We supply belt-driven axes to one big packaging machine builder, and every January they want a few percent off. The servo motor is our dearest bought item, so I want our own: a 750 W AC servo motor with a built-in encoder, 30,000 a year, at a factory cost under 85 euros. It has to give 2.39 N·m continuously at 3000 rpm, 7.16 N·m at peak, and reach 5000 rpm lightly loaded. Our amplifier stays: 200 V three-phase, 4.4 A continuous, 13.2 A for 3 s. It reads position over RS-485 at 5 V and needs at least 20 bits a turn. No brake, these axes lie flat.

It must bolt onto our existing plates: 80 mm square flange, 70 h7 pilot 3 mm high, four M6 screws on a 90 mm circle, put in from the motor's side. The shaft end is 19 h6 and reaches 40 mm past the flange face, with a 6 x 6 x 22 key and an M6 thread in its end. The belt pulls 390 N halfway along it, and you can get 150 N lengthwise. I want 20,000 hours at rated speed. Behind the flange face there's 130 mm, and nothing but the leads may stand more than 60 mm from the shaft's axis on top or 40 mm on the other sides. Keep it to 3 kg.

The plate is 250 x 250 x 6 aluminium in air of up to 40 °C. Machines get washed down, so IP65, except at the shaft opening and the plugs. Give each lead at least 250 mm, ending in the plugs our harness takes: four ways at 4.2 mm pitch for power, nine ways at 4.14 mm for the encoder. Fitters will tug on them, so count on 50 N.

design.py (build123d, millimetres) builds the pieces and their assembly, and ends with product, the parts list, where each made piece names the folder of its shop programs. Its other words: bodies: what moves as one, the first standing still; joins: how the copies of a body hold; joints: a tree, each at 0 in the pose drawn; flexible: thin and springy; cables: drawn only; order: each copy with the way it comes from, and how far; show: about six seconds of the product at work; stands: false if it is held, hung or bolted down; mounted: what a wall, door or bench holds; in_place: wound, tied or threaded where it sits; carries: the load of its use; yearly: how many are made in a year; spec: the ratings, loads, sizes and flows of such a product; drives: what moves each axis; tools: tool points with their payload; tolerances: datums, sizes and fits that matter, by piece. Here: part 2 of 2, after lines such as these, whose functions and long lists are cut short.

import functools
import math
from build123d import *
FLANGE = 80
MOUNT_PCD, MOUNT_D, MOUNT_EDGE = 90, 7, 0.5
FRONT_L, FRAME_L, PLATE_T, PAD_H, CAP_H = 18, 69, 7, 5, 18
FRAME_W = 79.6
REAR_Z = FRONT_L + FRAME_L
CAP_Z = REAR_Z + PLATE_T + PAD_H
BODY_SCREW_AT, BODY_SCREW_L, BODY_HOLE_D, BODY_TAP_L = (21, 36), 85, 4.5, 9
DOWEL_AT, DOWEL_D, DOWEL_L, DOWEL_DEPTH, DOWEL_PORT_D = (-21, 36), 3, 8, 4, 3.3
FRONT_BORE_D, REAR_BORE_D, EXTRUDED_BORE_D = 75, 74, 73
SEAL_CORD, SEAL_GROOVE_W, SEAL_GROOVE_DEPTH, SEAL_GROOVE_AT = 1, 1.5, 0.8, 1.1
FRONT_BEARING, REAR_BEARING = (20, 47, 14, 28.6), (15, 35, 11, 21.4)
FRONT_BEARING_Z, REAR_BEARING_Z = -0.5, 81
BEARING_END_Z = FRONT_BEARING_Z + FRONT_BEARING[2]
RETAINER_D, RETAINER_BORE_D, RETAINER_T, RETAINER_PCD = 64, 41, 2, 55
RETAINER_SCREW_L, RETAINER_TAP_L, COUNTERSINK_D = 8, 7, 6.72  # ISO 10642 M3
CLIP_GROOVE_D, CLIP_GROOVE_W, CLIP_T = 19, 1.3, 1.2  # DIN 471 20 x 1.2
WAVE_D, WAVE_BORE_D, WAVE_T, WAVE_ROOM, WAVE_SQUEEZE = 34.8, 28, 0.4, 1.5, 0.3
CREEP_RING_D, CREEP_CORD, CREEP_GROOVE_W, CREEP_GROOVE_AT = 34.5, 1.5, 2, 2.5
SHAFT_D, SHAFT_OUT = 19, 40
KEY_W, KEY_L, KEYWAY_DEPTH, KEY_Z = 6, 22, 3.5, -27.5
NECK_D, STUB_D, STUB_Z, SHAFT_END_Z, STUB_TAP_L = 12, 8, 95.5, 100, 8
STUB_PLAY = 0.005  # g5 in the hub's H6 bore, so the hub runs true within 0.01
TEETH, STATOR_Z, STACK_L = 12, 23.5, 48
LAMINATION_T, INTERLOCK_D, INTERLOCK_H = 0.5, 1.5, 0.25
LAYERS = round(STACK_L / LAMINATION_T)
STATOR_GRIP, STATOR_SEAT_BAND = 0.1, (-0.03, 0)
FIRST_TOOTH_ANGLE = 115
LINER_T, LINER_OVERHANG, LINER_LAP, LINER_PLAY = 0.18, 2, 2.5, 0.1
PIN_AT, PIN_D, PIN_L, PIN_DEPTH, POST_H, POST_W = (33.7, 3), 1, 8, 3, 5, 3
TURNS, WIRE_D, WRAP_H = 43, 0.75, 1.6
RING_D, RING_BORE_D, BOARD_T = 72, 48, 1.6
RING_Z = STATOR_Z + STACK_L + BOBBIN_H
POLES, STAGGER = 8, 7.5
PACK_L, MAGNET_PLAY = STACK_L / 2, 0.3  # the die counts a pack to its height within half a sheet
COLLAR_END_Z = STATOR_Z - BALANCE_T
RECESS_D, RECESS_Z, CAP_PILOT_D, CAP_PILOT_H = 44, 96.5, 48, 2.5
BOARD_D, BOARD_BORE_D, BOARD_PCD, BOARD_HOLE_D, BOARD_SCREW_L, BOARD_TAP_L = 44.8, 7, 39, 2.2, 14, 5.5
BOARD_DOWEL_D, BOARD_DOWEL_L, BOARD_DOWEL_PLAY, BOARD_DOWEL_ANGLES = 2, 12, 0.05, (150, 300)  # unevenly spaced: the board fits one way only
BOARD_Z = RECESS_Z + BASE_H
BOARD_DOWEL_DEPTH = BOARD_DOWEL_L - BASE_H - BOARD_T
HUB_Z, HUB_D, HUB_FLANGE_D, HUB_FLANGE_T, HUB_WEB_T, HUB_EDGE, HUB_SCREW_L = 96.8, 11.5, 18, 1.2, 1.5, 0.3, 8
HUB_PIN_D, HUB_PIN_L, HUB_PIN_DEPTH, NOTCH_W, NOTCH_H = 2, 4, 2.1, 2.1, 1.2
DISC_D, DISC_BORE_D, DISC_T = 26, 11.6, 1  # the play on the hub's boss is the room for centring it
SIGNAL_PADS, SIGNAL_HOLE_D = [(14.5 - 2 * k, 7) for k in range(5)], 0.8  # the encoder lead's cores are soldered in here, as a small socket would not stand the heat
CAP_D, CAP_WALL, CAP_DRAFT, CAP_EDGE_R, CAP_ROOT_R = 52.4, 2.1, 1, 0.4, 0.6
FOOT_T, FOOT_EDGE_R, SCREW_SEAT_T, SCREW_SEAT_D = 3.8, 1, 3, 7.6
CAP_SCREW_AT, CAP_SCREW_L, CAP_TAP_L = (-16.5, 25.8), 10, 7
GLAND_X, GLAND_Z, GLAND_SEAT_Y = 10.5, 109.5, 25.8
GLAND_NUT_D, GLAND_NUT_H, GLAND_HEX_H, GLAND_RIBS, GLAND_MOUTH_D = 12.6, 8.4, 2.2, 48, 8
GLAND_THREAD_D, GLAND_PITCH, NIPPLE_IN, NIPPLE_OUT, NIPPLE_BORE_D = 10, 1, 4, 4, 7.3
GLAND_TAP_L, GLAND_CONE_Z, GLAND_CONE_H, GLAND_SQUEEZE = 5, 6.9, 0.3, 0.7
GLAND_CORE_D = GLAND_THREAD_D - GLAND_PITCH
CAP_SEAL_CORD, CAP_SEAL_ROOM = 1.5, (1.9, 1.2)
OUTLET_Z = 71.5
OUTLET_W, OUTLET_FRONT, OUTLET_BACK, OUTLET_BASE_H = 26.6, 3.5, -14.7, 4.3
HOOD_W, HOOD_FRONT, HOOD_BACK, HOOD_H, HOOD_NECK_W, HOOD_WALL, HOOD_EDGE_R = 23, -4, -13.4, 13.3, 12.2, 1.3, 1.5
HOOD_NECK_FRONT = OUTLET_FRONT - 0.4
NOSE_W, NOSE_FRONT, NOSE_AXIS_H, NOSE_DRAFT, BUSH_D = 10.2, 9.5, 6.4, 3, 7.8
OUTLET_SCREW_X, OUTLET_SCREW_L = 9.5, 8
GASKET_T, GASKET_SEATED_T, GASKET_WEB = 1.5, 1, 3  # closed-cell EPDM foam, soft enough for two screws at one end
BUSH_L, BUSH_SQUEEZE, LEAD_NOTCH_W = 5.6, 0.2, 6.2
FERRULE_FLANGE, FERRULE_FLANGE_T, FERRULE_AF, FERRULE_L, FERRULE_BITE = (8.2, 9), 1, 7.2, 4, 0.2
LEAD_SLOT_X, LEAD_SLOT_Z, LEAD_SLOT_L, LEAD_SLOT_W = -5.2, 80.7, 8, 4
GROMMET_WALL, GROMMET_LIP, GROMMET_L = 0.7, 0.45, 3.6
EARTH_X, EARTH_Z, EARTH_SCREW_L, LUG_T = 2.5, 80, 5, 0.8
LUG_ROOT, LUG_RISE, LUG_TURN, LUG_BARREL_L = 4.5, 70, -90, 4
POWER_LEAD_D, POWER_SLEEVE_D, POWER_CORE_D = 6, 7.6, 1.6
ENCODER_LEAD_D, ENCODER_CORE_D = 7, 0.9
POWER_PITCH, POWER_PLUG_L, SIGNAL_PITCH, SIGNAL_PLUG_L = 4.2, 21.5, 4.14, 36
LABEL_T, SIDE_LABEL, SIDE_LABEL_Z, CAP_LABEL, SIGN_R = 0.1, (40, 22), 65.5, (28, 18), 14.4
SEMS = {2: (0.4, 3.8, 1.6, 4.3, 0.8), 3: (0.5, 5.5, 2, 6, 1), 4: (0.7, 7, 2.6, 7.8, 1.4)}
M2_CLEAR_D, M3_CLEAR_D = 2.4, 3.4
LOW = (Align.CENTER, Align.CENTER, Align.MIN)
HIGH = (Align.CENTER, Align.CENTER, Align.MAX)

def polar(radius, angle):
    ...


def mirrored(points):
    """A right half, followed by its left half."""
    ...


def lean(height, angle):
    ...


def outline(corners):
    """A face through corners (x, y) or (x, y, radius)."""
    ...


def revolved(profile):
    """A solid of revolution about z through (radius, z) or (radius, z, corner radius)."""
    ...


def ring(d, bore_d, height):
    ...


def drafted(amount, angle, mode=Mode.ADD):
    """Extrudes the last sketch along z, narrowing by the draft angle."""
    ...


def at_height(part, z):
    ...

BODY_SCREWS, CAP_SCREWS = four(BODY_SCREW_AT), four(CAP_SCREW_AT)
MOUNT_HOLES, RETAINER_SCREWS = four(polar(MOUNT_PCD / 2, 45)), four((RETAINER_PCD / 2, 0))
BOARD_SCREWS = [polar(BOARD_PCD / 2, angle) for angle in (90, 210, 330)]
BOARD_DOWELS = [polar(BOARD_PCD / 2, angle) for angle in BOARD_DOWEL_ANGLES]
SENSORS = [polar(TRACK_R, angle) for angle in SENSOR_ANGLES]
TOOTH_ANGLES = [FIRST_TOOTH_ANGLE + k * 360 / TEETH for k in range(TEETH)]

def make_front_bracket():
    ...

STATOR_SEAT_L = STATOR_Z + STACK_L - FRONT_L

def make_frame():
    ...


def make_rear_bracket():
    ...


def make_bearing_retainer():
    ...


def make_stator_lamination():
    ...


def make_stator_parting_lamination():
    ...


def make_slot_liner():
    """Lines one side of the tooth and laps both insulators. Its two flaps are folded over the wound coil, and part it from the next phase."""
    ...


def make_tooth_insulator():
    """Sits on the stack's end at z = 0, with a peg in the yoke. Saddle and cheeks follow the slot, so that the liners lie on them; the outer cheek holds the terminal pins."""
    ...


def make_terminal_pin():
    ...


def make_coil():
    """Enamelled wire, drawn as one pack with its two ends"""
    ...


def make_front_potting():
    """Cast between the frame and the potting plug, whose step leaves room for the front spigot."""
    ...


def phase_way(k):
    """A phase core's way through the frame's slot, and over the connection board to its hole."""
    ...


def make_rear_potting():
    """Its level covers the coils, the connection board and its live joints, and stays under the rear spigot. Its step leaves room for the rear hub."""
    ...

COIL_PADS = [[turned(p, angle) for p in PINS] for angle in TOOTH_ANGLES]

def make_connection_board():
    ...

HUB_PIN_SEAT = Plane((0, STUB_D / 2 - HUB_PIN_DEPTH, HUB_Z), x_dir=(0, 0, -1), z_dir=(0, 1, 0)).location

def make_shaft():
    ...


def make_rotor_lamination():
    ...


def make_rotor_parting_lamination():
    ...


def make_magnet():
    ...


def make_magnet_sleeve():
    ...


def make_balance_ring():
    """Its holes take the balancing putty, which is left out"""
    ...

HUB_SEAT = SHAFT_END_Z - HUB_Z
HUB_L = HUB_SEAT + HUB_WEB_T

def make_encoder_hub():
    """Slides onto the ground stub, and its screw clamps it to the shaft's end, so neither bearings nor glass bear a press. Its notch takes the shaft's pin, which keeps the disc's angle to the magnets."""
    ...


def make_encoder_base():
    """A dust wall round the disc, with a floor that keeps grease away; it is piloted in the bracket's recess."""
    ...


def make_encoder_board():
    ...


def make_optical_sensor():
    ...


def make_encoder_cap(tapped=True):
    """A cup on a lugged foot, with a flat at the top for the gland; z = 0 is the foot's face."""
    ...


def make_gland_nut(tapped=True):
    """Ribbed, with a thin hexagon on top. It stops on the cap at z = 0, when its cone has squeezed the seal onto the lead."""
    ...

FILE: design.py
def make_gland_seal():
    """At its free length between the nipple's end and the nut's cone; its collar shows round the lead."""
    bore, r, collar = ENCODER_LEAD_D / 2, GLAND_CORE_D / 2 - 0.05, GLAND_MOUTH_D / 2
    foot, shoulder, top = NIPPLE_OUT - GLAND_SQUEEZE / 2, GLAND_CONE_Z + GLAND_SQUEEZE / 2, GLAND_NUT_H + 0.5
    return revolved([(bore, foot), (r, foot), (r, shoulder), (collar, shoulder + GLAND_CONE_H), (collar, top), (bore, top)])


# ---------------------------------------------------------------- power outlet


def hood_corners(inset):
    """The hood in plan: a wide room for the leads and the earth screw, and a neck between the screws."""
    wide, neck = HOOD_W / 2 - inset, HOOD_NECK_W / 2 - inset
    return mirrored([(wide, HOOD_BACK + inset, 2.5 - inset), (wide, HOOD_FRONT - inset, 2.5 - inset), (neck, HOOD_FRONT - inset, 1.2 + inset), (neck, HOOD_NECK_FRONT - inset, 2 - inset)])


GASKET_NECK_X, GASKET_STEP_Y = HOOD_NECK_W / 2 - HOOD_WALL + GASKET_WEB, HOOD_FRONT - HOOD_WALL + GASKET_WEB
BUSH_Y, FERRULE_Y = HOOD_NECK_FRONT + 0.2, HOOD_NECK_FRONT - HOOD_WALL - lean(NOSE_AXIS_H + FERRULE_FLANGE[1] / 2 - GASKET_SEATED_T, CAP_DRAFT)


def arch(width):
    """Corners of an arch over the power lead, open toward the frame, which widens downward."""
    half, top = width / 2, NOSE_AXIS_H + width / 2
    return mirrored([(half + lean(NOSE_AXIS_H - GASKET_SEATED_T, CAP_DRAFT), GASKET_SEATED_T), (half - lean(half, CAP_DRAFT), top, half - 0.3)])


def nose_arch(width, back):
    """An arch from y = back to the nose's end, with both ends drafted."""
    with BuildPart(mode=Mode.PRIVATE) as part:
        with BuildSketch(Plane.XZ.offset(-NOSE_FRONT)):
            add(outline(arch(width)))
        extrude(amount=NOSE_FRONT - back)
        with BuildSketch(Plane.YZ.offset(-NOSE_W)):
            add(outline([(back, GASKET_SEATED_T), (NOSE_FRONT, GASKET_SEATED_T), (NOSE_FRONT - lean(HOOD_H, NOSE_DRAFT), HOOD_H), (back + lean(HOOD_H, CAP_DRAFT), HOOD_H)]))
        extrude(amount=2 * NOSE_W, mode=Mode.INTERSECT)
    return part.part


def outlet_room():
    with BuildPart(mode=Mode.PRIVATE) as room:
        with BuildSketch(Plane.XY.offset(GASKET_SEATED_T)):
            add(outline(hood_corners(HOOD_WALL)))
        drafted(HOOD_H - GASKET_SEATED_T - HOOD_WALL, CAP_DRAFT)
        fillet(at_height(room, HOOD_H - HOOD_WALL), 0.4)
    return room.part


def nose_rooms():
    """The bush's bed, and the lead's notch in the wall between the bush and the ferrule."""
    return [nose_arch(BUSH_D, HOOD_NECK_FRONT), nose_arch(LEAD_NOTCH_W, 0)]


def make_outlet_cover():
    """Its nose is open underneath, so it is lowered over the lead once the cores are connected."""
    half, under = OUTLET_W / 2, GASKET_SEATED_T
    with BuildPart() as hood:
        with BuildSketch(Plane.XY.offset(under)):
            add(outline(hood_corners(0)))
        drafted(HOOD_H - under, CAP_DRAFT)
        fillet(at_height(hood, HOOD_H), HOOD_EDGE_R)
    with BuildPart() as part:
        with BuildSketch(Plane.XY.offset(under)):
            add(outline(mirrored([(half, OUTLET_BACK, 1.5), (half, OUTLET_FRONT, 1.5)])))
        drafted(OUTLET_BASE_H - under, CAP_DRAFT)
        fillet(at_height(part, OUTLET_BASE_H), 0.4)
        add(hood.part)
        add(nose_arch(NOSE_W, 1))
        with BuildSketch(Plane.XY.offset(under)):  # feet that limit the gasket's squeeze
            for side in (1, -1):
                add(outline([(side * x, y, 0.5) for x, y in [(GASKET_NECK_X + 0.1, GASKET_STEP_Y + 0.2), (half - 0.5, GASKET_STEP_Y + 0.2), (half - 0.5, OUTLET_FRONT - 0.5), (GASKET_NECK_X + 0.1, OUTLET_FRONT - 0.5)]]))
        drafted(-under, CAP_DRAFT)
        add([outlet_room(), *nose_rooms()], mode=Mode.SUBTRACT)
        with Locations((-OUTLET_SCREW_X, 0), (OUTLET_SCREW_X, 0)):
            Cone(M2_CLEAR_D / 2 - 0.1, M2_CLEAR_D / 2, OUTLET_BASE_H, align=LOW, mode=Mode.SUBTRACT)
    return part.part


GASKET_CORNERS = mirrored([(OUTLET_W / 2, OUTLET_BACK, 1.5), (OUTLET_W / 2, GASKET_STEP_Y, 0.5), (GASKET_NECK_X, GASKET_STEP_Y, 0.5), (GASKET_NECK_X, OUTLET_FRONT, 0.5),
                           (NOSE_W / 2, OUTLET_FRONT, 0.5), (NOSE_W / 2, NOSE_FRONT, 0.5)])
GASKET_WINDOW = mirrored([(OUTLET_W / 2 - GASKET_WEB, OUTLET_BACK + GASKET_WEB, 1), (OUTLET_W / 2 - GASKET_WEB, GASKET_STEP_Y - GASKET_WEB, 1),
                          (GASKET_NECK_X - GASKET_WEB, GASKET_STEP_Y - GASKET_WEB, 2), (GASKET_NECK_X - GASKET_WEB, OUTLET_FRONT - GASKET_WEB, 2)])


def make_outlet_gasket():
    with BuildPart() as part:
        with BuildSketch():
            add(outline(GASKET_CORNERS))
            add(outline(GASKET_WINDOW), mode=Mode.SUBTRACT)
        extrude(amount=GASKET_T)
    return part.part


def make_cable_bush():
    """Bonded to the power lead's jacket, squeezed between cover and gasket; it takes a push to the cover's wall. z runs along the lead, y up from the frame."""
    with BuildPart() as part:
        with BuildSketch():
            add(outline(arch(BUSH_D + 2 * BUSH_SQUEEZE)))
            with Locations((0, NOSE_AXIS_H)):
                Circle(POWER_LEAD_D / 2, mode=Mode.SUBTRACT)
        extrude(amount=BUSH_L)
    return part.part


def make_lead_ferrule():
    """Crimped into the jacket. Its flange takes a pull to the cover's wall, and a twist to the sides of its neck."""
    with BuildPart() as part:
        with BuildSketch():
            RectangleRounded(*FERRULE_FLANGE, 1)
        extrude(amount=FERRULE_FLANGE_T)
        with BuildSketch():
            RegularPolygon(FERRULE_AF / 2, 6, major_radius=False, rotation=30)
        extrude(amount=FERRULE_L)
        Hole(POWER_LEAD_D / 2 - FERRULE_BITE)
    return part.part


LUG_BARREL = Location((0, LUG_ROOT, 0.6), (LUG_RISE - 90, 0, 0))


def make_earth_lug():
    """Ring terminal, its barrel bent up."""
    with BuildPart() as part:
        with BuildSketch():
            Circle(5.5 / 2)
            Rectangle(2.4, LUG_ROOT + 0.5, align=(Align.CENTER, Align.MIN))
            Circle(3.2 / 2, mode=Mode.SUBTRACT)
        extrude(amount=LUG_T)
        with Locations(LUG_BARREL):
            Cylinder(1.4, LUG_BARREL_L, align=LOW)
            with Locations((0, 0, 1)):
                Cylinder(POWER_CORE_D / 2 + 0.05, LUG_BARREL_L, align=LOW, mode=Mode.SUBTRACT)
    return part.part


def label(size):
    with BuildPart() as part:
        with BuildSketch():
            RectangleRounded(*size, 1)
        extrude(amount=LABEL_T)
    return part.part


def make_side_label():
    return label(SIDE_LABEL)


def make_cap_label():
    return label(CAP_LABEL)


def make_hot_surface_sign():
    """A yellow triangle, whose printed symbol is left out."""
    with BuildPart() as part:
        with BuildSketch():
            add(outline([(*polar(SIGN_R, angle), 1) for angle in (90, 210, 330)]))
        extrude(amount=LABEL_T)
    return part.part


# ---------------------------------------------------------------- bought parts


def make_power_plug():
    """Four ways at 4.2 pitch; the mating face is z = 0, the latch on +x."""
    body, towers = 9.6, 8.6
    with BuildPart() as part:
        with BuildSketch():
            with GridLocations(POWER_PITCH + 0.2, POWER_PITCH + 0.2, 2, 2):
                RectangleRounded(3.9, 3.9, 0.5)
        extrude(amount=towers)
        with Locations((0, 0, towers)):
            Box(body, body, POWER_PLUG_L - towers, align=LOW)
        with Locations((0.3, 0, POWER_PLUG_L)):
            Box(body + 1.8, body, 1.4, align=HIGH)
        with BuildSketch(Plane.XZ):
            add(outline([(4, 9.5), (7.6, 9.5), (7.6, 1.5), (6.4, 1.5), (6.4, 0.5), (7.8, -1), (9.2, -1), (9.2, 14), (10.6, 15), (10.6, 17.5), (7.8, 17.5), (7.8, 12.5), (4, 12.5)]))
        extrude(amount=1.9, both=True)
        with GridLocations(POWER_PITCH, POWER_PITCH, 2, 2):
            Box(2, 2, 6, align=LOW, mode=Mode.SUBTRACT)
            with Locations((0, 0, POWER_PLUG_L)):
                Box(3.2, 3.2, 4, align=HIGH, mode=Mode.SUBTRACT)
    return part.part


def make_encoder_plug():
    """Nine ways at 4.14 pitch with a screwed cable clamp; the mating face is z = 0, the latch on -x."""
    towers, body, hood_z, hood = 8, 14, 17.5, 18
    with BuildPart() as part:
        with BuildSketch():
            with GridLocations(SIGNAL_PITCH, SIGNAL_PITCH, 3, 3):
                RectangleRounded(3.9, 3.9, 1.1)
        extrude(amount=towers)
        with Locations((0, 0, towers)):
            Box(body, body, hood_z - towers, align=LOW)
        with BuildSketch(Plane.XZ):
            add(outline(mirrored([(hood / 2, hood_z, 0.5), (hood / 2, 25, 1), (5.8, 29.5, 1), (5.6, SIGNAL_PLUG_L, 1)])))
        extrude(amount=hood / 2, both=True)
        with Locations((0, 0, 15)):
            Box(body + 2, body + 1.2, 1.5, align=LOW)
        with BuildSketch(Plane.XZ):
            add(outline([(-6, 8.5), (-8.4, 8.5), (-8.4, 3), (-7.6, 3), (-8.6, 1.5), (-9.6, 1.5), (-9.6, 12), (-10.8, 13), (-10.8, 14.5), (-8.6, 14.5), (-8.6, 11), (-6, 11)]))
        extrude(amount=2, both=True)
        with Locations(Plane((0, 0, 32.5), x_dir=(0, 1, 0), z_dir=(-1, 0, 0))), Locations((-6.3, 0), (6.3, 0)):
            Cylinder(2.7, 8.4, align=LOW)
            with Locations((0, 0, 6)):
                Cylinder(1.5, 3, align=LOW, mode=Mode.SUBTRACT)
        with GridLocations(SIGNAL_PITCH, SIGNAL_PITCH, 3, 3):
            Cylinder(1.2, 6, align=LOW, mode=Mode.SUBTRACT)
        with Locations((0, 0, SIGNAL_PLUG_L)):
            Cylinder(ENCODER_LEAD_D / 2 + 0.1, 4, align=HIGH, mode=Mode.SUBTRACT)
    return part.part


def pan_head(d, length, head_d, head_h, washer_d=0, washers_h=0):
    """Cross-recessed pan head screw; z = 0 bears on the work."""
    r, top, plain = head_d / 2, washers_h + head_h, washers_h * 0.45
    under = [(washer_d / 2, 0), (washer_d / 2, plain), (r - 0.2, plain), (r - 0.2, washers_h), (r, washers_h)] if washer_d else [(r, 0)]
    with BuildPart() as part:
        add(revolved([(0, -length), (d * 0.38, -length), (d / 2, d * 0.12 - length), (d / 2, 0), *under, (r, top, head_h * 0.6), (0, top)]))
        for turn in (20, 110):
            with BuildSketch(Plane.XZ.rotated((0, 0, turn))):
                add(outline(mirrored([(d * 0.15, top - head_h * 0.8), (d * 0.55, top)])))
            extrude(amount=d * 0.11, both=True, mode=Mode.SUBTRACT)
    return part.part


def sems(d, length):
    return pan_head(d, length - SEMS[d][4], *SEMS[d][1:])


def cap_screw_m3(length):
    with BuildPart() as part:
        add(revolved([(0, -length), (1.15, -length), (1.5, 0.35 - length), (1.5, 0), (2.75, 0), (2.75, 2.7), (2.5, 3), (0, 3)]))
        with BuildSketch(Plane.XY.offset(3)):
            RegularPolygon(1.25, 6, major_radius=False)
        extrude(amount=-1.6, mode=Mode.SUBTRACT)
    return part.part


def make_retainer_screw():
    r, length = COUNTERSINK_D / 2, RETAINER_SCREW_L
    with BuildPart() as part:
        add(revolved([(0, -length), (1.2, -length), (1.5, 0.3 - length), (1.5, 1.5 - r), (r, 0), (0, 0)]))
        with BuildSketch():
            RegularPolygon(1, 6, major_radius=False)
        extrude(amount=-1.1, mode=Mode.SUBTRACT)
    return part.part


def o_ring(bore_d, cord):
    with BuildPart() as part:
        Torus((bore_d + cord) / 2, cord / 2)
    return part.part


def bearing_rings(size):
    """The inner ring, and the outer ring with its seals and its balls as one track"""
    bore, outside, width, shoulder = size
    pitch, ball, land = (bore + outside) / 4, (outside - bore) * 0.15, bore + outside - shoulder
    with BuildPart() as inner:
        add(ring(shoulder, bore, width))
        with Locations((0, 0, width / 2)):
            Torus(pitch, ball + 0.03, mode=Mode.SUBTRACT)
    with BuildPart() as outer:
        add(ring(outside, land, width))
        with Locations((0, 0, 0.4), (0, 0, width - 1.2)):
            add(ring(land + 1, shoulder + 0.4, 0.8))
        with Locations((0, 0, width / 2)):
            Torus(pitch, ball)
    return inner.part, outer.part


def make_circlip():
    with BuildPart() as part:
        with BuildSketch():
            with Locations((0, -0.6)):
                Circle(CLIP_GROOVE_D / 2 + 2)
            with Locations((0, 11.2)):
                RectangleRounded(9, 4.6, 1.8)
            Circle(CLIP_GROOVE_D / 2, mode=Mode.SUBTRACT)
            Rectangle(1.6, FLANGE, align=(Align.CENTER, Align.MIN), mode=Mode.SUBTRACT)
            with Locations((-2.6, 11.6), (2.6, 11.6)):
                Circle(1, mode=Mode.SUBTRACT)
        extrude(amount=CLIP_T)
    return part.part


def make_wave_washer():
    """Three waves, 2.6 high when free; drawn nearly as it sits, pressing on the floating bearing"""
    swing = (WAVE_ROOM + WAVE_SQUEEZE - WAVE_T) / 2
    rims = [Edge.make_spline([Vector(*polar(d / 2, a), swing * (1 + math.cos(math.radians(3 * a)))) for a in range(0, 360, 10)], periodic=True) for d in (WAVE_BORE_D, WAVE_D)]
    with BuildPart() as part:
        add(Solid.extrude(Face.make_surface_from_curves(*rims), (0, 0, WAVE_T)))
    return part.part


def make_key():
    with BuildPart() as part:
        with BuildSketch():
            SlotOverall(KEY_L + 0.02, KEY_W + 0.02)
        extrude(amount=KEY_W)
        chamfer(at_height(part, 0) + at_height(part, KEY_W), 0.3)
    return part.part


def dowel_pin(d, length):
    with BuildPart() as part:
        Cylinder(d / 2, length, align=LOW)
        chamfer(part.edges().filter_by(GeomType.CIRCLE), d / 10)
    return part.part


def make_hub_pin():
    """Slotted spring pin, ISO 8752."""
    with BuildPart() as part:
        Cylinder(HUB_PIN_D / 2 + 0.02, HUB_PIN_L, align=LOW)
        chamfer(part.edges().filter_by(GeomType.CIRCLE), 0.2)
        Hole(HUB_PIN_D * 0.3)
        Box(HUB_PIN_D, 0.2, HUB_PIN_L, align=(Align.MIN, Align.CENTER, Align.MIN), mode=Mode.SUBTRACT)
    return part.part


def make_slot_grommet():
    """Lines the frame's lead slot; its lip lies on z = 0."""
    with BuildPart() as part:
        with BuildSketch():
            SlotOverall(LEAD_SLOT_L + 0.2, LEAD_SLOT_W + 0.2)
        extrude(amount=-GROMMET_L)
        with BuildSketch():
            SlotOverall(LEAD_SLOT_L + 2 * GROMMET_LIP, LEAD_SLOT_W + 2 * GROMMET_LIP)
        extrude(amount=GROMMET_WALL)
        with BuildSketch():
            SlotOverall(LEAD_SLOT_L - 2 * GROMMET_WALL, LEAD_SLOT_W - 2 * GROMMET_WALL)
        extrude(amount=GROMMET_L, both=True, mode=Mode.SUBTRACT)
    return part.part


# ---------------------------------------------------------------- places

MOTOR = Pos(0, 0, FLANGE / 2) * Rot(90, 0, 0)
OUTLET = Pos(0, -OUTLET_Z, (FLANGE + FRAME_W) / 2)
GLAND = Pos(GLAND_X, -GLAND_Z, FLANGE / 2 + GLAND_SEAT_Y)
LUG = OUTLET * Pos(EARTH_X, OUTLET_Z - EARTH_Z, 0) * Rot(0, 0, LUG_TURN)
POWER_PLUG = Location((-111, -83, 12), (-111, 37, 22))
ENCODER_PLUG = Location((-68, -89, 14.4), (-94, 8.5, 35))
OVER = Rot(180, 0, 0)


def on_axis(z, angle=0, at=(0, 0)):
    return MOTOR * Pos(*at, z) * Rot(0, 0, angle)


STACK_MIDDLE = STATOR_Z + PACK_L
PACKS = [on_axis(STATOR_Z), on_axis(STATOR_Z + STACK_L, STAGGER) * OVER]

if __name__ == "__main__":
    stator_lamination, rotor_lamination, magnet = make_stator_lamination(), make_rotor_lamination(), make_magnet()
    stator_parting, rotor_parting, terminal_pin = make_stator_parting_lamination(), make_rotor_parting_lamination(), make_terminal_pin()
    insulator, liner, coil, balance_ring = make_tooth_insulator(), make_slot_liner(), make_coil(), make_balance_ring()
    front_inner, front_outer = bearing_rings(FRONT_BEARING)
    rear_inner, rear_outer = bearing_rings(REAR_BEARING)
    body_screw, cap_screw, outlet_screw = sems(4, BODY_SCREW_L), sems(3, CAP_SCREW_L), sems(2, OUTLET_SCREW_L)
    retainer_screw, board_screw, sensor = make_retainer_screw(), sems(2, BOARD_SCREW_L), make_optical_sensor()
    dowel, board_dowel = dowel_pin(DOWEL_D, DOWEL_L), dowel_pin(BOARD_DOWEL_D, BOARD_DOWEL_L)
    seal_z = SEAL_GROOVE_AT + SEAL_GROOVE_W / 2
    assembly = Compound(children=[
        on_axis(0) * make_front_bracket(),  # Front bracket-1
        on_axis(FRONT_L) * make_frame(),  # Frame-1
        on_axis(REAR_Z) * make_rear_bracket(),  # Rear bracket-1
        *[on_axis(REAR_Z + PLATE_T, at=p) * body_screw for p in BODY_SCREWS],  # Body screw
        *[on_axis(z - DOWEL_L / 2, at=DOWEL_AT) * dowel for z in (FRONT_L, REAR_Z)],  # Dowel
        on_axis(FRONT_L + seal_z) * o_ring(FRONT_BORE_D - 2, SEAL_CORD),  # Front O-ring-1
        on_axis(REAR_Z - seal_z) * o_ring(REAR_BORE_D - 2, SEAL_CORD),  # Rear O-ring-1
        *[on_axis(STATOR_Z + k * LAMINATION_T, a) * stator_lamination for a in TOOTH_ANGLES for k in range(LAYERS - 1)],  # Stator lamination
        *[on_axis(STATOR_Z + STACK_L - LAMINATION_T, a) * stator_parting for a in TOOTH_ANGLES],  # Stator parting lamination
        *[on_axis(STACK_MIDDLE, a) * Rot(flip, 0, 0) * Pos(0, 0, STACK_L / 2) * insulator for a in TOOTH_ANGLES for flip in (180, 0)],  # Tooth insulator
        *[on_axis(STACK_MIDDLE, a) * Rot(flip, 0, 0) * liner for a in TOOTH_ANGLES for flip in (180, 0)],  # Slot liner
        *[on_axis(STATOR_Z + STACK_L + POST_H - PIN_DEPTH, at=p) * terminal_pin for pair in COIL_PADS for p in pair],  # Terminal pin
        *[on_axis(STACK_MIDDLE, a) * coil for a in TOOTH_ANGLES],  # Coil
        on_axis(STATOR_Z, FIRST_TOOTH_ANGLE) * OVER * make_front_potting(),  # Front potting-1
        on_axis(STATOR_Z + STACK_L, FIRST_TOOTH_ANGLE) * make_rear_potting(),  # Rear potting-1
        on_axis(RING_Z) * make_connection_board(),  # Connection board-1
        on_axis(0) * make_shaft(),  # Shaft-1
        MOTOR * Plane((0, SHAFT_D / 2 - KEYWAY_DEPTH, KEY_Z), x_dir=(0, 0, 1), z_dir=(0, 1, 0)).location * make_key(),  # Key-1
        *[pack * Pos(0, 0, k * LAMINATION_T) * rotor_lamination for pack in PACKS for k in range(LAYERS // 2 - 1)],  # Rotor lamination
        *[pack * Pos(0, 0, PACK_L - LAMINATION_T) * rotor_parting for pack in PACKS],  # Rotor parting lamination
        *[on_axis(STATOR_Z + row * PACK_L + MAGNET_PLAY / 2, row * STAGGER + k * 360 / POLES) * magnet for row in (0, 1) for k in range(POLES)],  # Magnet
        *[on_axis(z) * balance_ring for z in (COLLAR_END_Z, STATOR_Z + STACK_L)],  # Balance ring
        on_axis(COLLAR_END_Z) * make_magnet_sleeve(),  # Magnet sleeve-1
        on_axis(FRONT_BEARING_Z) * front_inner,  # Front bearing inner ring-1
        on_axis(FRONT_BEARING_Z) * front_outer,  # Front bearing outer ring-1
        on_axis(FRONT_BEARING_Z - CLIP_T) * make_circlip(),  # Circlip-1
        on_axis(BEARING_END_Z) * make_bearing_retainer(),  # Bearing retainer-1
        *[on_axis(BEARING_END_Z + RETAINER_T, at=p) * retainer_screw for p in RETAINER_SCREWS],  # Retainer screw
        on_axis(REAR_BEARING_Z) * rear_inner,  # Rear bearing inner ring-1
        on_axis(REAR_BEARING_Z) * rear_outer,  # Rear bearing outer ring-1
        on_axis(REAR_BEARING_Z + REAR_BEARING[2] - WAVE_SQUEEZE / 2) * make_wave_washer(),  # Wave washer-1
        on_axis(REAR_BEARING_Z + CREEP_GROOVE_AT + CREEP_GROOVE_W / 2) * o_ring(CREEP_RING_D, CREEP_CORD),  # Bearing O-ring-1
        *[on_axis(RECESS_Z - BOARD_DOWEL_DEPTH, at=p) * board_dowel for p in BOARD_DOWELS],  # Board dowel
        on_axis(RECESS_Z) * make_encoder_base(),  # Encoder base-1
        MOTOR * HUB_PIN_SEAT * make_hub_pin(),  # Hub pin-1
        on_axis(HUB_Z) * make_encoder_hub(),  # Encoder hub-1
        on_axis(SHAFT_END_Z) * ring(DISC_D, DISC_BORE_D, DISC_T),  # Code disc-1
        on_axis(HUB_Z + HUB_L) * cap_screw_m3(HUB_SCREW_L),  # Hub screw-1
        on_axis(BOARD_Z) * make_encoder_board(),  # Encoder board-1
        *[on_axis(BOARD_Z, at=p) * sensor for p in SENSORS],  # Optical sensor
        *[on_axis(BOARD_Z + BOARD_T, at=p) * board_screw for p in BOARD_SCREWS],  # Board screw
        on_axis(CAP_Z + CAP_SEAL_ROOM[1] / 2) * o_ring(CAP_PILOT_D, CAP_SEAL_CORD),  # Cap O-ring-1
        on_axis(CAP_Z) * make_encoder_cap(),  # Encoder cap-1
        *[on_axis(CAP_Z + SCREW_SEAT_T, at=p) * cap_screw for p in CAP_SCREWS],  # Cap screw
        GLAND * Pos(0, 0, -NIPPLE_IN) * ring(GLAND_THREAD_D, NIPPLE_BORE_D, NIPPLE_IN + NIPPLE_OUT),  # Gland nipple-1
        GLAND * make_gland_seal(),  # Gland seal-1
        GLAND * make_gland_nut(),  # Gland nut-1
        OUTLET * Pos(LEAD_SLOT_X, OUTLET_Z - LEAD_SLOT_Z, 0) * make_slot_grommet(),  # Slot grommet-1
        OUTLET * make_outlet_gasket(),  # Outlet gasket-1
        OUTLET * make_outlet_cover(),  # Outlet cover-1
        OUTLET * Pos(0, BUSH_Y + BUSH_L, 0) * Rot(90, 0, 0) * make_cable_bush(),  # Cable bush-1
        OUTLET * Pos(0, FERRULE_Y, NOSE_AXIS_H) * Rot(90, 0, 0) * make_lead_ferrule(),  # Lead ferrule-1
        *[OUTLET * Pos(side * OUTLET_SCREW_X, 0, OUTLET_BASE_H) * outlet_screw for side in (-1, 1)],  # Outlet screw
        LUG * make_earth_lug(),  # Earth lug-1
        LUG * Pos(0, 0, LUG_T) * sems(3, EARTH_SCREW_L),  # Earth screw-1
        POWER_PLUG * make_power_plug(),  # Power plug-1
        ENCODER_PLUG * make_encoder_plug(),  # Encoder plug-1
        on_axis(SIDE_LABEL_Z, at=(-FRAME_W / 2, 0)) * Rot(0, -90, 0) * make_side_label(),  # Side label-1
        on_axis(CAP_Z + CAP_H) * make_cap_label(),  # Cap label-1
        on_axis(SIDE_LABEL_Z, at=(FRAME_W / 2, 0)) * Rot(0, 90, 0) * make_hot_surface_sign(),  # Hot-surface sign-1
    ])


# ---------------------------------------------------------------- leads


def point(place, x=0, y=0, z=0):
    return (place * Pos(x, y, z)).position


def way(place, x, y, z):
    return (point(place, x, y, z) - place.position).normalized()


def cable(d, finish, points, start=None, end=None):
    """A lead through points, each headed from the one before to the one after."""
    points = [Vector(p) for p in points]
    ways = [((b - p).normalized() + (p - a).normalized()).normalized() for a, p, b in zip(points, points[1:], points[2:])]
    ways = [Vector(start or points[1] - points[0]).normalized(), *ways, Vector(end or points[-1] - points[-2]).normalized()]
    return {"d": d, "finish": finish, "through": [["stator", [round(v, 2) for v in p], [round(v, 3) for v in w]] for p, w in zip(points, ways)]}


FRONTWARD, REARWARD, UP, DOWN = (0, 1, 0), (0, -1, 0), (0, 0, 1), (0, 0, -1)
JACKET_END = point(OUTLET, 0, FERRULE_Y - FERRULE_L - 0.3, NOSE_AXIS_H)
SLEEVE_START, SLEEVE_END, SLEEVE_WAY = Vector(-27, 12, 3.8), Vector(-83.5, -55, 7.5), Vector(-0.6, -0.8, 0.05)
POWER_PATH = [JACKET_END, point(OUTLET, 0, NOSE_FRONT + 1, NOSE_AXIS_H), (0, -43, 86), (1.5, -25, 88.5), (6, -7, 90), (12.5, 10, 85), (18.5, 23, 69),
              (19, 28, 48), (13, 27, 25), (-5, 22, 8.5), SLEEVE_START]
SLEEVE_PATH = [SLEEVE_START, (-42, -1.5, 3.8), (-59.5, -22.5, 3.8), (-74, -42, 5.2), SLEEVE_END]
ENCODER_JACKET_END = point(GLAND, z=-2)
ENCODER_PATH = [ENCODER_JACKET_END, point(GLAND, z=GLAND_NUT_H - 2), (12, -102.5, 86.5), (15.5, -87, 95), (18.5, -66, 101), (18, -40, 105.5), (12.5, -6, 104.5), (3, 16, 97), (-13, 32, 78),
                (-27, 34, 58), (-39, 26, 41), (-48, 11, 27), (-56, -14, 16), (-60.5, -38, 12), point(ENCODER_PLUG, z=SIGNAL_PLUG_L), point(ENCODER_PLUG, z=SIGNAL_PLUG_L - 4)]
CORE_COLOURS = ("red", "white", "black", "green")
CORES_IN_JACKET = [(-1.2, 1.2), (-1.2, -1.2), (1.2, -1.2), (1.2, 1.2)]
PHASE_BENDS = [(-4.4, -7.6, 6.4), (-3.3, -6.9, 4.2), (-1, -6.8, 4.2)]
EARTH_LOOP = [(-0.2, -6.8, 9.2), (1.6, -10.4, 10.6), (5.6, -10.6, 10.4), (8.5, -9.2, 7)]

def phase_core(k):
    """From the jacket, through the frame's slot, into its hole in the connection board."""
    x, z = CORES_IN_JACKET[k]
    return cable(POWER_CORE_D, f"{CORE_COLOURS[k]} plastic", [JACKET_END + Vector(x, 0, z), point(OUTLET, *PHASE_BENDS[k]), *[point(MOTOR, *p) for p in phase_way(k)]], REARWARD, DOWN)


def earth_core():
    """Loops over its screw with 10 mm to spare, so that it is the last core to be strained."""
    x, z = CORES_IN_JACKET[3]
    return cable(POWER_CORE_D, f"{CORE_COLOURS[3]} plastic", [JACKET_END + Vector(x, 0, z), *[point(OUTLET, *p) for p in EARTH_LOOP], point(BARREL, z=LUG_BARREL_L), point(BARREL, z=1)], REARWARD)


def plug_core(k):
    """From the sleeve to its contact in the power plug."""
    x, y = [(1, -1), (1, 1), (-1, 1), (-1, -1)][k]
    mouth = [point(POWER_PLUG, x * POWER_PITCH / 2, y * POWER_PITCH / 2, POWER_PLUG_L - depth) for depth in (0, 4)]
    return cable(POWER_CORE_D + 0.3, f"{CORE_COLOURS[k]} plastic", [SLEEVE_END + way(POWER_PLUG, x, y, 0) * 1.8, *mouth], SLEEVE_WAY)


def signal_core(k, colour):
    """From the encoder plug, inside the jacket, to its hole in the encoder board; the first lies toward +x."""
    x, y = polar(1.8, 45 * k)
    jacketed = [Vector(p) + Vector(x, y, 0) for p in reversed(ENCODER_PATH)]
    contact = point(MOTOR, *SIGNAL_PADS[k], BOARD_Z + BOARD_T + ENCODER_CORE_D / 2)
    return cable(ENCODER_CORE_D, f"{colour} plastic", [*jacketed, point(GLAND, x, y, -NIPPLE_IN - 2), contact], end=DOWN)


BARREL = LUG * LUG_BARREL

# Rails, both from the servo amplifier, which also holds the fuses, the overload trip and the stop circuit, and is left out with its cabinet:
#   U, V, W: 200 V three-phase, 4.4 A rated, 13.2 A for 3 s; power plug, power lead (4 x 0.75 mm2, ETFE cores for 150 C), connection board, four coils in series a phase, star point on the board.
#   Earth: power plug, green core, lug and screw in the frame.
#   5 V, 0.15 A: encoder plug, encoder lead (ETFE cores for 150 C: red 5 V, black 0 V, blue and white RS-485 A and B, green shield), encoder board with its two optical sensors.
# There is no brake or fan. The encoder's controller is still to be chosen; it must report its own temperature in the amplifier's protocol, so that the amplifier can trip on it.
CABLES = [
    cable(POWER_LEAD_D, "black rubber", POWER_PATH, FRONTWARD, Vector(SLEEVE_PATH[1]) - SLEEVE_START + Vector(-8, 2, 0)),
    # The power lead runs on inside this shrink sleeve, and its cores through both
    cable(POWER_SLEEVE_D, "black rubber", SLEEVE_PATH, Vector(SLEEVE_PATH[1]) - SLEEVE_START + Vector(-8, 2, 0), SLEEVE_WAY),
    *[plug_core(k) for k in range(4)],
    *[phase_core(k) for k in range(3)],
    earth_core(),
    cable(ENCODER_LEAD_D, "#2e3138 rubber", ENCODER_PATH, UP),
    *[signal_core(k, colour) for k, colour in enumerate(("red", "black", "blue", "white", "green"))],
]


# ---------------------------------------------------------------- product


def copies(name, count, first=1):
    return [f"{name}-{k}" for k in range(first, first + count)]


def put(names, side=None, travel=30):
    return {"put": [names] if isinstance(names, str) else names, **({"from": side, "travel": travel} if side else {})}


def motor_way(angle):
    x, z = polar(1, angle)
    return [round(x, 4), 0, round(z, 4)]


def thread(d, pitch, start, end, male=False):
    return {"male": male, "d": d, "pitch": pitch, "from": list(start), "to": list(end)}


def sems_piece(d, length):
    pitch, under = SEMS[d][0], length - SEMS[d][4]
    return {"bought": f"pan head screw M{d}x{length} with captive washers, JIS B 1188, class 8.8", "material": "bolt steel 23MnB4", "finish": "zinc steel",
            "threads": [thread(d, pitch, (0, 0, 0), (0, 0, -under), True)]}


def made(folder, material, finish):
    return {"folder": folder, "material": material, "finish": finish}


def stacks(name, count, layers):
    """The sheets of each stack, which ends in a parting sheet."""
    return [[*copies(f"{name} lamination", layers - 1, k * (layers - 1) + 1), f"{name} parting lamination-{k + 1}"] for k in range(count)]


SEGMENTS, CORES = stacks("Stator", TEETH, LAYERS), stacks("Rotor", 2, LAYERS // 2)
INSULATORS, LINERS, TERMINALS = ([copies(name, 2, 2 * k + 1) for k in range(TEETH)] for name in ("Tooth insulator", "Slot liner", "Terminal pin"))
COILS, ROTOR_STACK, MAGNETS = copies("Coil", TEETH), CORES[0] + CORES[1], copies("Magnet", 2 * POLES)
POTTINGS = ("Front potting-1", "Rear potting-1")


def stacking_steps(stack, side):
    """The die does this: it presses each sheet onto the one before, beginning with the parting sheet."""
    return [put(sheet, side, 5) for sheet in reversed(stack)]


def segment_steps(k):
    """One tooth: cap, pin, line and wind its stack. The winder strips the ends and wraps them; the flaps are then folded and taped, and the wraps soldered."""
    return [*stacking_steps(SEGMENTS[k], FRONTWARD), put(INSULATORS[k][0], FRONTWARD, 10), put(INSULATORS[k][1], REARWARD, 10), put(TERMINALS[k], REARWARD, 10),
            *[put(liner, motor_way(TOOTH_ANGLES[k] + side), 10) for liner, side in zip(LINERS[k], (-90, 90))], {"put": [COILS[k]], "in_place": "wound"}]


product = {
    "name": "AC servo motor, 750 W, 80 mm flange, with encoder",
    "yearly": 30000,
    "pieces": {
        "Front bracket": made("front_bracket", "aluminium A380", "aluminium"),
        "Frame": made("frame", "aluminium 6063-T6", "black paint"),
        "Rear bracket": made("rear_bracket", "aluminium A380", "aluminium"),
        "Bearing retainer": made("bearing_retainer", "steel DC01", "zinc steel"),
        "Stator lamination": made("stator_lamination", "electrical steel M400-50A", "steel"),
        "Stator parting lamination": made("stator_parting_lamination", "electrical steel M400-50A", "steel"),
        "Tooth insulator": made("tooth_insulator", "PBT-GF30 V0", "white plastic"),
        "Connection board": made("connection_board", "FR4", "green plastic"),
        "Shaft": made("shaft", "steel C45", "steel"),
        "Rotor lamination": made("rotor_lamination", "electrical steel M400-50A", "steel"),
        "Rotor parting lamination": made("rotor_parting_lamination", "electrical steel M400-50A", "steel"),
        "Balance ring": made("balance_ring", "brass C260", "brass"),
        "Magnet sleeve": made("magnet_sleeve", "stainless steel 304", "stainless steel"),
        "Encoder hub": made("encoder_hub", "aluminium 6061-T6", "aluminium"),
        "Encoder base": made("encoder_base", "PBT-GF30", "black plastic"),
        "Encoder board": made("encoder_board", "FR4", "green plastic"),
        "Encoder cap": made("encoder_cap", "PBT-GF30 V0", "black plastic"),
        "Gland nut": {**made("gland_nut", "PBT-GF30 V0", "black plastic"), "threads": [thread(GLAND_THREAD_D, GLAND_PITCH, (0, 0, 0), (0, 0, GLAND_TAP_L))]},
        "Outlet cover": made("outlet_cover", "PBT-GF30 V0", "black plastic"),
        "Outlet gasket": made("outlet_gasket", "foam", "black rubber"),
        "Cable bush": made("cable_bush", "rubber EPDM", "black rubber"),
        "Side label": made("side_label", "PET", "#d4d4d0 plastic"),
        "Cap label": made("cap_label", "PET", "#d4d4d0 plastic"),
        "Hot-surface sign": {"bought": "hot-surface sign ISO 7010 W017, side 25, polyester for 150 C", "material": "PET", "finish": "#f2c200 plastic"},
        "Coil": {"bought": f"enamelled copper winding wire {WIRE_D} mm, grade 2, class H, {TURNS} turns, 0.22 ohm, 4.4 A", "material": "copper", "finish": "copper", "grams": 22.5},
        "Slot liner": {"bought": f"creased slot liner, aramid paper {LINER_T} mm, class H", "material": "aramid paper", "finish": "#e8dfc0 plastic", "grams": 0.25},
        "Terminal pin": {"bought": f"tinned brass terminal pin {PIN_D}x{PIN_L} with knurled foot", "material": "brass", "finish": "tin"},
        # Each ring's grams hold half of the 15 cm3 of resin in the slots
        "Front potting": {"bought": "filled epoxy potting resin, class F", "material": "epoxy", "finish": "#3a3a3a plastic", "grams": 22},
        "Rear potting": {"bought": "filled epoxy potting resin, class F", "material": "epoxy", "finish": "#3a3a3a plastic", "grams": 33},
        "Magnet": {"bought": "sintered NdFeB N45UH arc magnet, nickel plated", "material": "neodymium", "finish": "nickel", "grams": 7.3},
        "Key": {"bought": "parallel key DIN 6885 A 6x6x22", "material": "steel C45", "finish": "steel"},
        # Both rings are tight, so this bearing has the larger clearance
        "Front bearing inner ring": {"bought": "ball bearing 6204-2RS C3", "material": "bearing steel 100Cr6", "finish": "steel"},
        "Front bearing outer ring": {"bought": "ball bearing 6204-2RS C3", "material": "bearing steel 100Cr6", "finish": "steel"},
        "Rear bearing inner ring": {"bought": "ball bearing 6202-2Z", "material": "bearing steel 100Cr6", "finish": "steel"},
        "Rear bearing outer ring": {"bought": "ball bearing 6202-2Z", "material": "bearing steel 100Cr6", "finish": "steel"},
        "Circlip": {"bought": "circlip DIN 471 20x1.2", "material": "spring steel", "finish": "blackened steel", "flexible": True},
        "Wave washer": {"bought": f"wave spring washer {WAVE_BORE_D}x{WAVE_D}x{WAVE_T}, 2.6 high, 65 N at {WAVE_ROOM}", "material": "spring steel", "finish": "blackened steel", "flexible": True},
        "Body screw": sems_piece(4, BODY_SCREW_L),
        "Cap screw": sems_piece(3, CAP_SCREW_L),
        "Outlet screw": sems_piece(2, OUTLET_SCREW_L),
        "Retainer screw": {"bought": f"ISO10642 M3x{RETAINER_SCREW_L}"},
        "Hub screw": {"bought": f"ISO4762 M3x{HUB_SCREW_L}"},
        "Board screw": sems_piece(2, BOARD_SCREW_L),
        "Earth screw": sems_piece(3, EARTH_SCREW_L),
        "Dowel": {"bought": f"ISO2338 {DOWEL_D}x{DOWEL_L}"},
        "Board dowel": {"bought": f"ISO2338 {BOARD_DOWEL_D}x{BOARD_DOWEL_L}"},
        "Hub pin": {"bought": f"slotted spring pin ISO 8752 {HUB_PIN_D}x{HUB_PIN_L}", "material": "spring steel", "finish": "blackened steel"},
        "Front O-ring": {"bought": f"ORING {FRONT_BORE_D - 2}x{SEAL_CORD}", "material": "rubber FKM"},
        "Rear O-ring": {"bought": f"ORING {REAR_BORE_D - 2}x{SEAL_CORD}", "material": "rubber FKM"},
        "Cap O-ring": {"bought": f"ORING {CAP_PILOT_D}x{CAP_SEAL_CORD}", "material": "rubber FKM"},
        "Bearing O-ring": {"bought": f"ORING {CREEP_RING_D}x{CREEP_CORD}", "material": "rubber FKM"},
        "Code disc": {"bought": "reflective glass code disc 26 mm", "material": "glass", "finish": "chrome"},
        "Optical sensor": {"bought": "reflective optical encoder chip, 20 bit, 5 V 50 mA, 125 C", "material": "epoxy", "finish": "black plastic", "grams": 0.1},
        "Gland nipple": {"bought": "threaded brass tube M10x1x8, bore 7.3", "material": "brass", "finish": "brass",
                         "threads": [thread(GLAND_THREAD_D, GLAND_PITCH, (0, 0, 0), (0, 0, NIPPLE_IN + NIPPLE_OUT), True)]},
        "Gland seal": {"bought": "sealing insert 7x9 with collar", "material": "rubber NBR", "finish": "#4a6fd0 rubber"},
        "Lead ferrule": {"bought": "flanged crimp ferrule, strain relief for a 6 mm lead", "material": "brass", "finish": "nickel"},
        "Slot grommet": {"bought": "oval rubber grommet for a slot 8x4", "material": "rubber EPDM", "finish": "black rubber"},
        "Earth lug": {"bought": "serrated ring terminal M3, 0.75 mm2", "material": "copper", "finish": "tin"},
        "Power plug": {"bought": "latching power plug with contacts, 4 ways, 4.2 pitch, 600 V 9 A", "material": "PA6", "finish": "black plastic", "grams": 3},
        "Encoder plug": {"bought": "latching signal plug with contacts and cable clamp, 9 ways, 4.14 pitch", "material": "PA6", "finish": "black plastic", "grams": 9},
    },
    "bodies": {
        "stator": ["Front bracket-1", "Frame-1"],
        "rotor": ["Shaft-1", "Key-1", *ROTOR_STACK, *MAGNETS, *copies("Balance ring", 2), "Magnet sleeve-1", "Front bearing inner ring-1", "Rear bearing inner ring-1",
                  "Circlip-1", "Hub pin-1", "Encoder hub-1", "Code disc-1", "Hub screw-1"],
    },
    "joins": [
        # The die's interlocks crimp each sheet to the next
        *[[a, b, "crimp"] for stack in (*SEGMENTS, *CORES) for a, b in zip(stack, stack[1:])],
        *[[stack[LAYERS // 2], "Frame-1", "press"] for stack in SEGMENTS[::TEETH // 4]],
        *[[insulator, resin, "glue"] for pair in INSULATORS for insulator, resin in zip(pair, POTTINGS)],
        *[[name, resin, "glue"] for name in (*COILS, "Frame-1") for resin in POTTINGS],
        ["Connection board-1", "Rear potting-1", "glue"],
        *[[stack[end], resin, "glue"] for stack in SEGMENTS for end, resin in zip((0, -1), POTTINGS)],
        *[[pin, other, how] for k in range(TEETH) for pin in TERMINALS[k] for other, how in ((INSULATORS[k][1], "press"), (COILS[k], "solder"), ("Connection board-1", "solder"))],
        *[[name, "Shaft-1", "press"] for name in (*ROTOR_STACK, *copies("Balance ring", 2), "Front bearing inner ring-1", "Rear bearing inner ring-1", "Key-1", "Hub pin-1")],
        *[[name, CORES[k // POLES][LAYERS // 4], "glue"] for k, name in enumerate(MAGNETS)],
        *[["Magnet sleeve-1", name, "glue"] for name in copies("Balance ring", 2)],
        ["Circlip-1", "Shaft-1", "snap"],
        ["Dowel-1", "Front bracket-1", "press"],
        ["Front bearing outer ring-1", "Front bracket-1", "press"],
        *[[name, "Rear bracket-1", "press"] for name in ("Dowel-2", *copies("Board dowel", 2))],
        ["Code disc-1", "Encoder hub-1", "glue"],
        *[[name, "Encoder board-1", "solder"] for name in copies("Optical sensor", 2)],
        # Screwed in with thread-locking compound, which also seals the tapped holes that lead inside
        ["Hub screw-1", "Shaft-1", "glue"],
        ["Gland nipple-1", "Encoder cap-1", "glue"],
        *[[name, "Front bracket-1", "glue"] for name in copies("Retainer screw", 4)],
        *[[name, "Frame-1", "glue"] for name in copies("Outlet screw", 2)],
        ["Slot grommet-1", "Frame-1", "press"],
        ["Side label-1", "Frame-1", "glue"],
        ["Cap label-1", "Encoder cap-1", "glue"],
        ["Hot-surface sign-1", "Frame-1", "glue"],
    ],
    "joints": [{"name": "shaft", "type": "hinge", "on": "stator", "moves": "rotor", "at": [0, 0, FLANGE / 2], "axis": [0, 1, 0]}],
    # Rated torque at 4.4 A and peak torque at 13.2 A hold with the magnets at 110 C. Rated speed is 3000 rpm (18000 degrees a second), top speed 5000 rpm on a 200 V amplifier.
    # At rated load some 100 W go out through body and flange: on a plate of 250 x 250 x 6 in air of 40 C the frame nears 110 C, so the encoder's chips are of the 125 C grade.
    "drives": [{"joint": "shaft", "by": ["Coil-1", "Magnet-1"], "rated": 2.39, "peak": 7.16, "speed": 18000, "brake": False}],
    "tools": [{"on": "Shaft-1", "at": [0, SHAFT_OUT / 2, FLANGE / 2], "payload_kg": 40}],
    "carries": [{"on": ["Shaft-1"], "newtons": 390}],
    "stands": False,
    "mounted": ["Front bracket-1"],
    "tolerances": {"Encoder hub": {"features": [{"at": [STUB_D / 2, 0, HUB_SEAT / 2], "size": "H6"}]},
                   "Frame": {"features": [{"at": [FRONT_BORE_D / 2, 0, STATOR_SEAT_L / 2], "size": list(STATOR_SEAT_BAND)}]},
                   "Shaft": {"features": [{"at": [(STUB_D - STUB_PLAY) / 2, 0, HUB_Z + HUB_SEAT / 2], "size": "h5"}]}},
    "cables": CABLES,
    "order": [
        *[{"group": f"tooth {k + 1}", "steps": segment_steps(k)} for k in range(TEETH)],
        # A collet closes the twelve teeth round a mandrel and clocks them by their grooves.
        {"group": "winding", "steps": [put(f"@tooth {k + 1}", REARWARD, 70) for k in range(TEETH)]},
        *[{"group": f"core {k + 1}", "steps": stacking_steps(CORES[k], side)} for k, side in enumerate((FRONTWARD, REARWARD))],
        {"group": "rotor", "steps": [
            # Pins through the index holes set the stagger while the packs are pressed on.
            put("Shaft-1"), put("Hub pin-1", UP, 10), put("Balance ring-1", REARWARD, 85), put("@core 1", REARWARD, 85), put("@core 2", REARWARD, 60),
            *[put(name, motor_way(k // POLES * STAGGER + k * 360 / POLES), 10) for k, name in enumerate(MAGNETS)],
            put("Balance ring-2", REARWARD, 35), put("Magnet sleeve-1", REARWARD, 85), put(["Rear bearing inner ring-1", "Rear bearing outer ring-1"], REARWARD, 25)]},
        {"group": "front end", "steps": [
            put("Front bracket-1"), put("Dowel-1", REARWARD, 10), put("Front O-ring-1", REARWARD, 10), put(["Front bearing inner ring-1", "Front bearing outer ring-1"], REARWARD, 25),
            put("Bearing retainer-1", REARWARD, 15), put(copies("Retainer screw", 4), REARWARD, 25),
            # A sleeve through the nose's bore backs the inner ring while the shaft is pressed in.
            put("@rotor", REARWARD, 70), put("Circlip-1", FRONTWARD, 45)]},
        {"group": "rear end", "steps": [put("Rear bracket-1"), put("Dowel-2", FRONTWARD, 10), put(copies("Board dowel", 2), REARWARD, 15), put("Rear O-ring-1", FRONTWARD, 10),
                                        put("Wave washer-1", FRONTWARD, 20), put("Bearing O-ring-1", FRONTWARD, 10)]},
        # The hub turns on a spindle under a microscope; the disc's track is centred on the bore within 0.003, and only then is its glue cured by light.
        {"group": "disc", "steps": [put("Encoder hub-1"), put("Code disc-1", REARWARD, 10)]},
        # The encoder lead's cores are soldered into the board before it goes in; the lead's plug comes last, so that cap and gland can be threaded on.
        {"group": "reader", "steps": [put("Encoder board-1"), put(copies("Optical sensor", 2), FRONTWARD, 10)]},
        {"group": "cap", "steps": [put("Encoder cap-1"), put("Gland nipple-1", UP, 15)]},
        # The lead comes with its bush, ferrule and lug on it. Its phase cores pass the grommet, and are soldered into the board through the open rear end.
        put("Frame-1"), put("@winding", FRONTWARD, 75), put("Connection board-1", REARWARD, 15), put("Slot grommet-1", UP, 10),
        # The frame is the resin's mould. It stands front down on a waxed plug with the front spigot's seal, whose mandrel fills the stator's bore and carries a loose collar for the step.
        # Waxed screws close the outlet's holes, and neutral-cure silicone the grommet round its cores. The resin is poured under vacuum, and cures at 80 C.
        {"put": list(POTTINGS), "in_place": "poured"},
        put("Outlet gasket-1", UP, 10), put("Cable bush-1", UP, 10), put("Lead ferrule-1", UP, 10), put("Earth lug-1", UP, 10), put("Earth screw-1", UP, 10),
        put("Outlet cover-1", UP, 15), put(copies("Outlet screw", 2), UP, 20),
        put("@front end", FRONTWARD, 95), put("@rear end", REARWARD, 30), put(copies("Body screw", 4), REARWARD, 90),
        put("Encoder base-1", REARWARD, 15), put("@disc", REARWARD, 15), put("Hub screw-1", REARWARD, 15), put("@reader", REARWARD, 15),
        # With the board screwed down, the shaft is run against a reference encoder; the commutation offset and a table of the remaining error are stored.
        put(copies("Board screw", 3), REARWARD, 15), put("Cap O-ring-1", REARWARD, 15), put("@cap", REARWARD, 25), put(copies("Cap screw", 4), REARWARD, 25),
        # Until its nut is tight, the cap slides along the encoder lead, so the board's solder joints can be reached.
        put("Gland seal-1", UP, 15), put("Gland nut-1", UP, 15),
        put(["Power plug-1", "Encoder plug-1"], UP, 30), put("Key-1", UP, 10), put("Side label-1", (-1, 0, 0), 10), put("Hot-surface sign-1", (1, 0, 0), 10), put("Cap label-1", REARWARD, 10),
    ],
    "show": [{"move": {"shaft": 90}, "seconds": 0.8}, {"move": {"shaft": 270}, "seconds": 0.8}, {"move": {"shaft": -90}, "seconds": 1.2},
             {"move": {"shaft": 1440}, "seconds": 3.2, "steady": True}],
    "spec": {
        "grams": 3000, "volts": 200, "watts": 750, "ip": 65,
        "mates": [["Front bracket-1", f"PCD {MOUNT_PCD}"]],
        "loads": [{"on": "Shaft-1", "newtons": 390, "way": [0, 0, -1], "at": [0, SHAFT_OUT / 2, FLANGE / 2]},
                  {"on": "Shaft-1", "newtons": 150, "way": [0, -1, 0], "at": [0, SHAFT_OUT, FLANGE / 2]}, {"joint": "shaft", "newton_metres": 7.16}],
    },
}
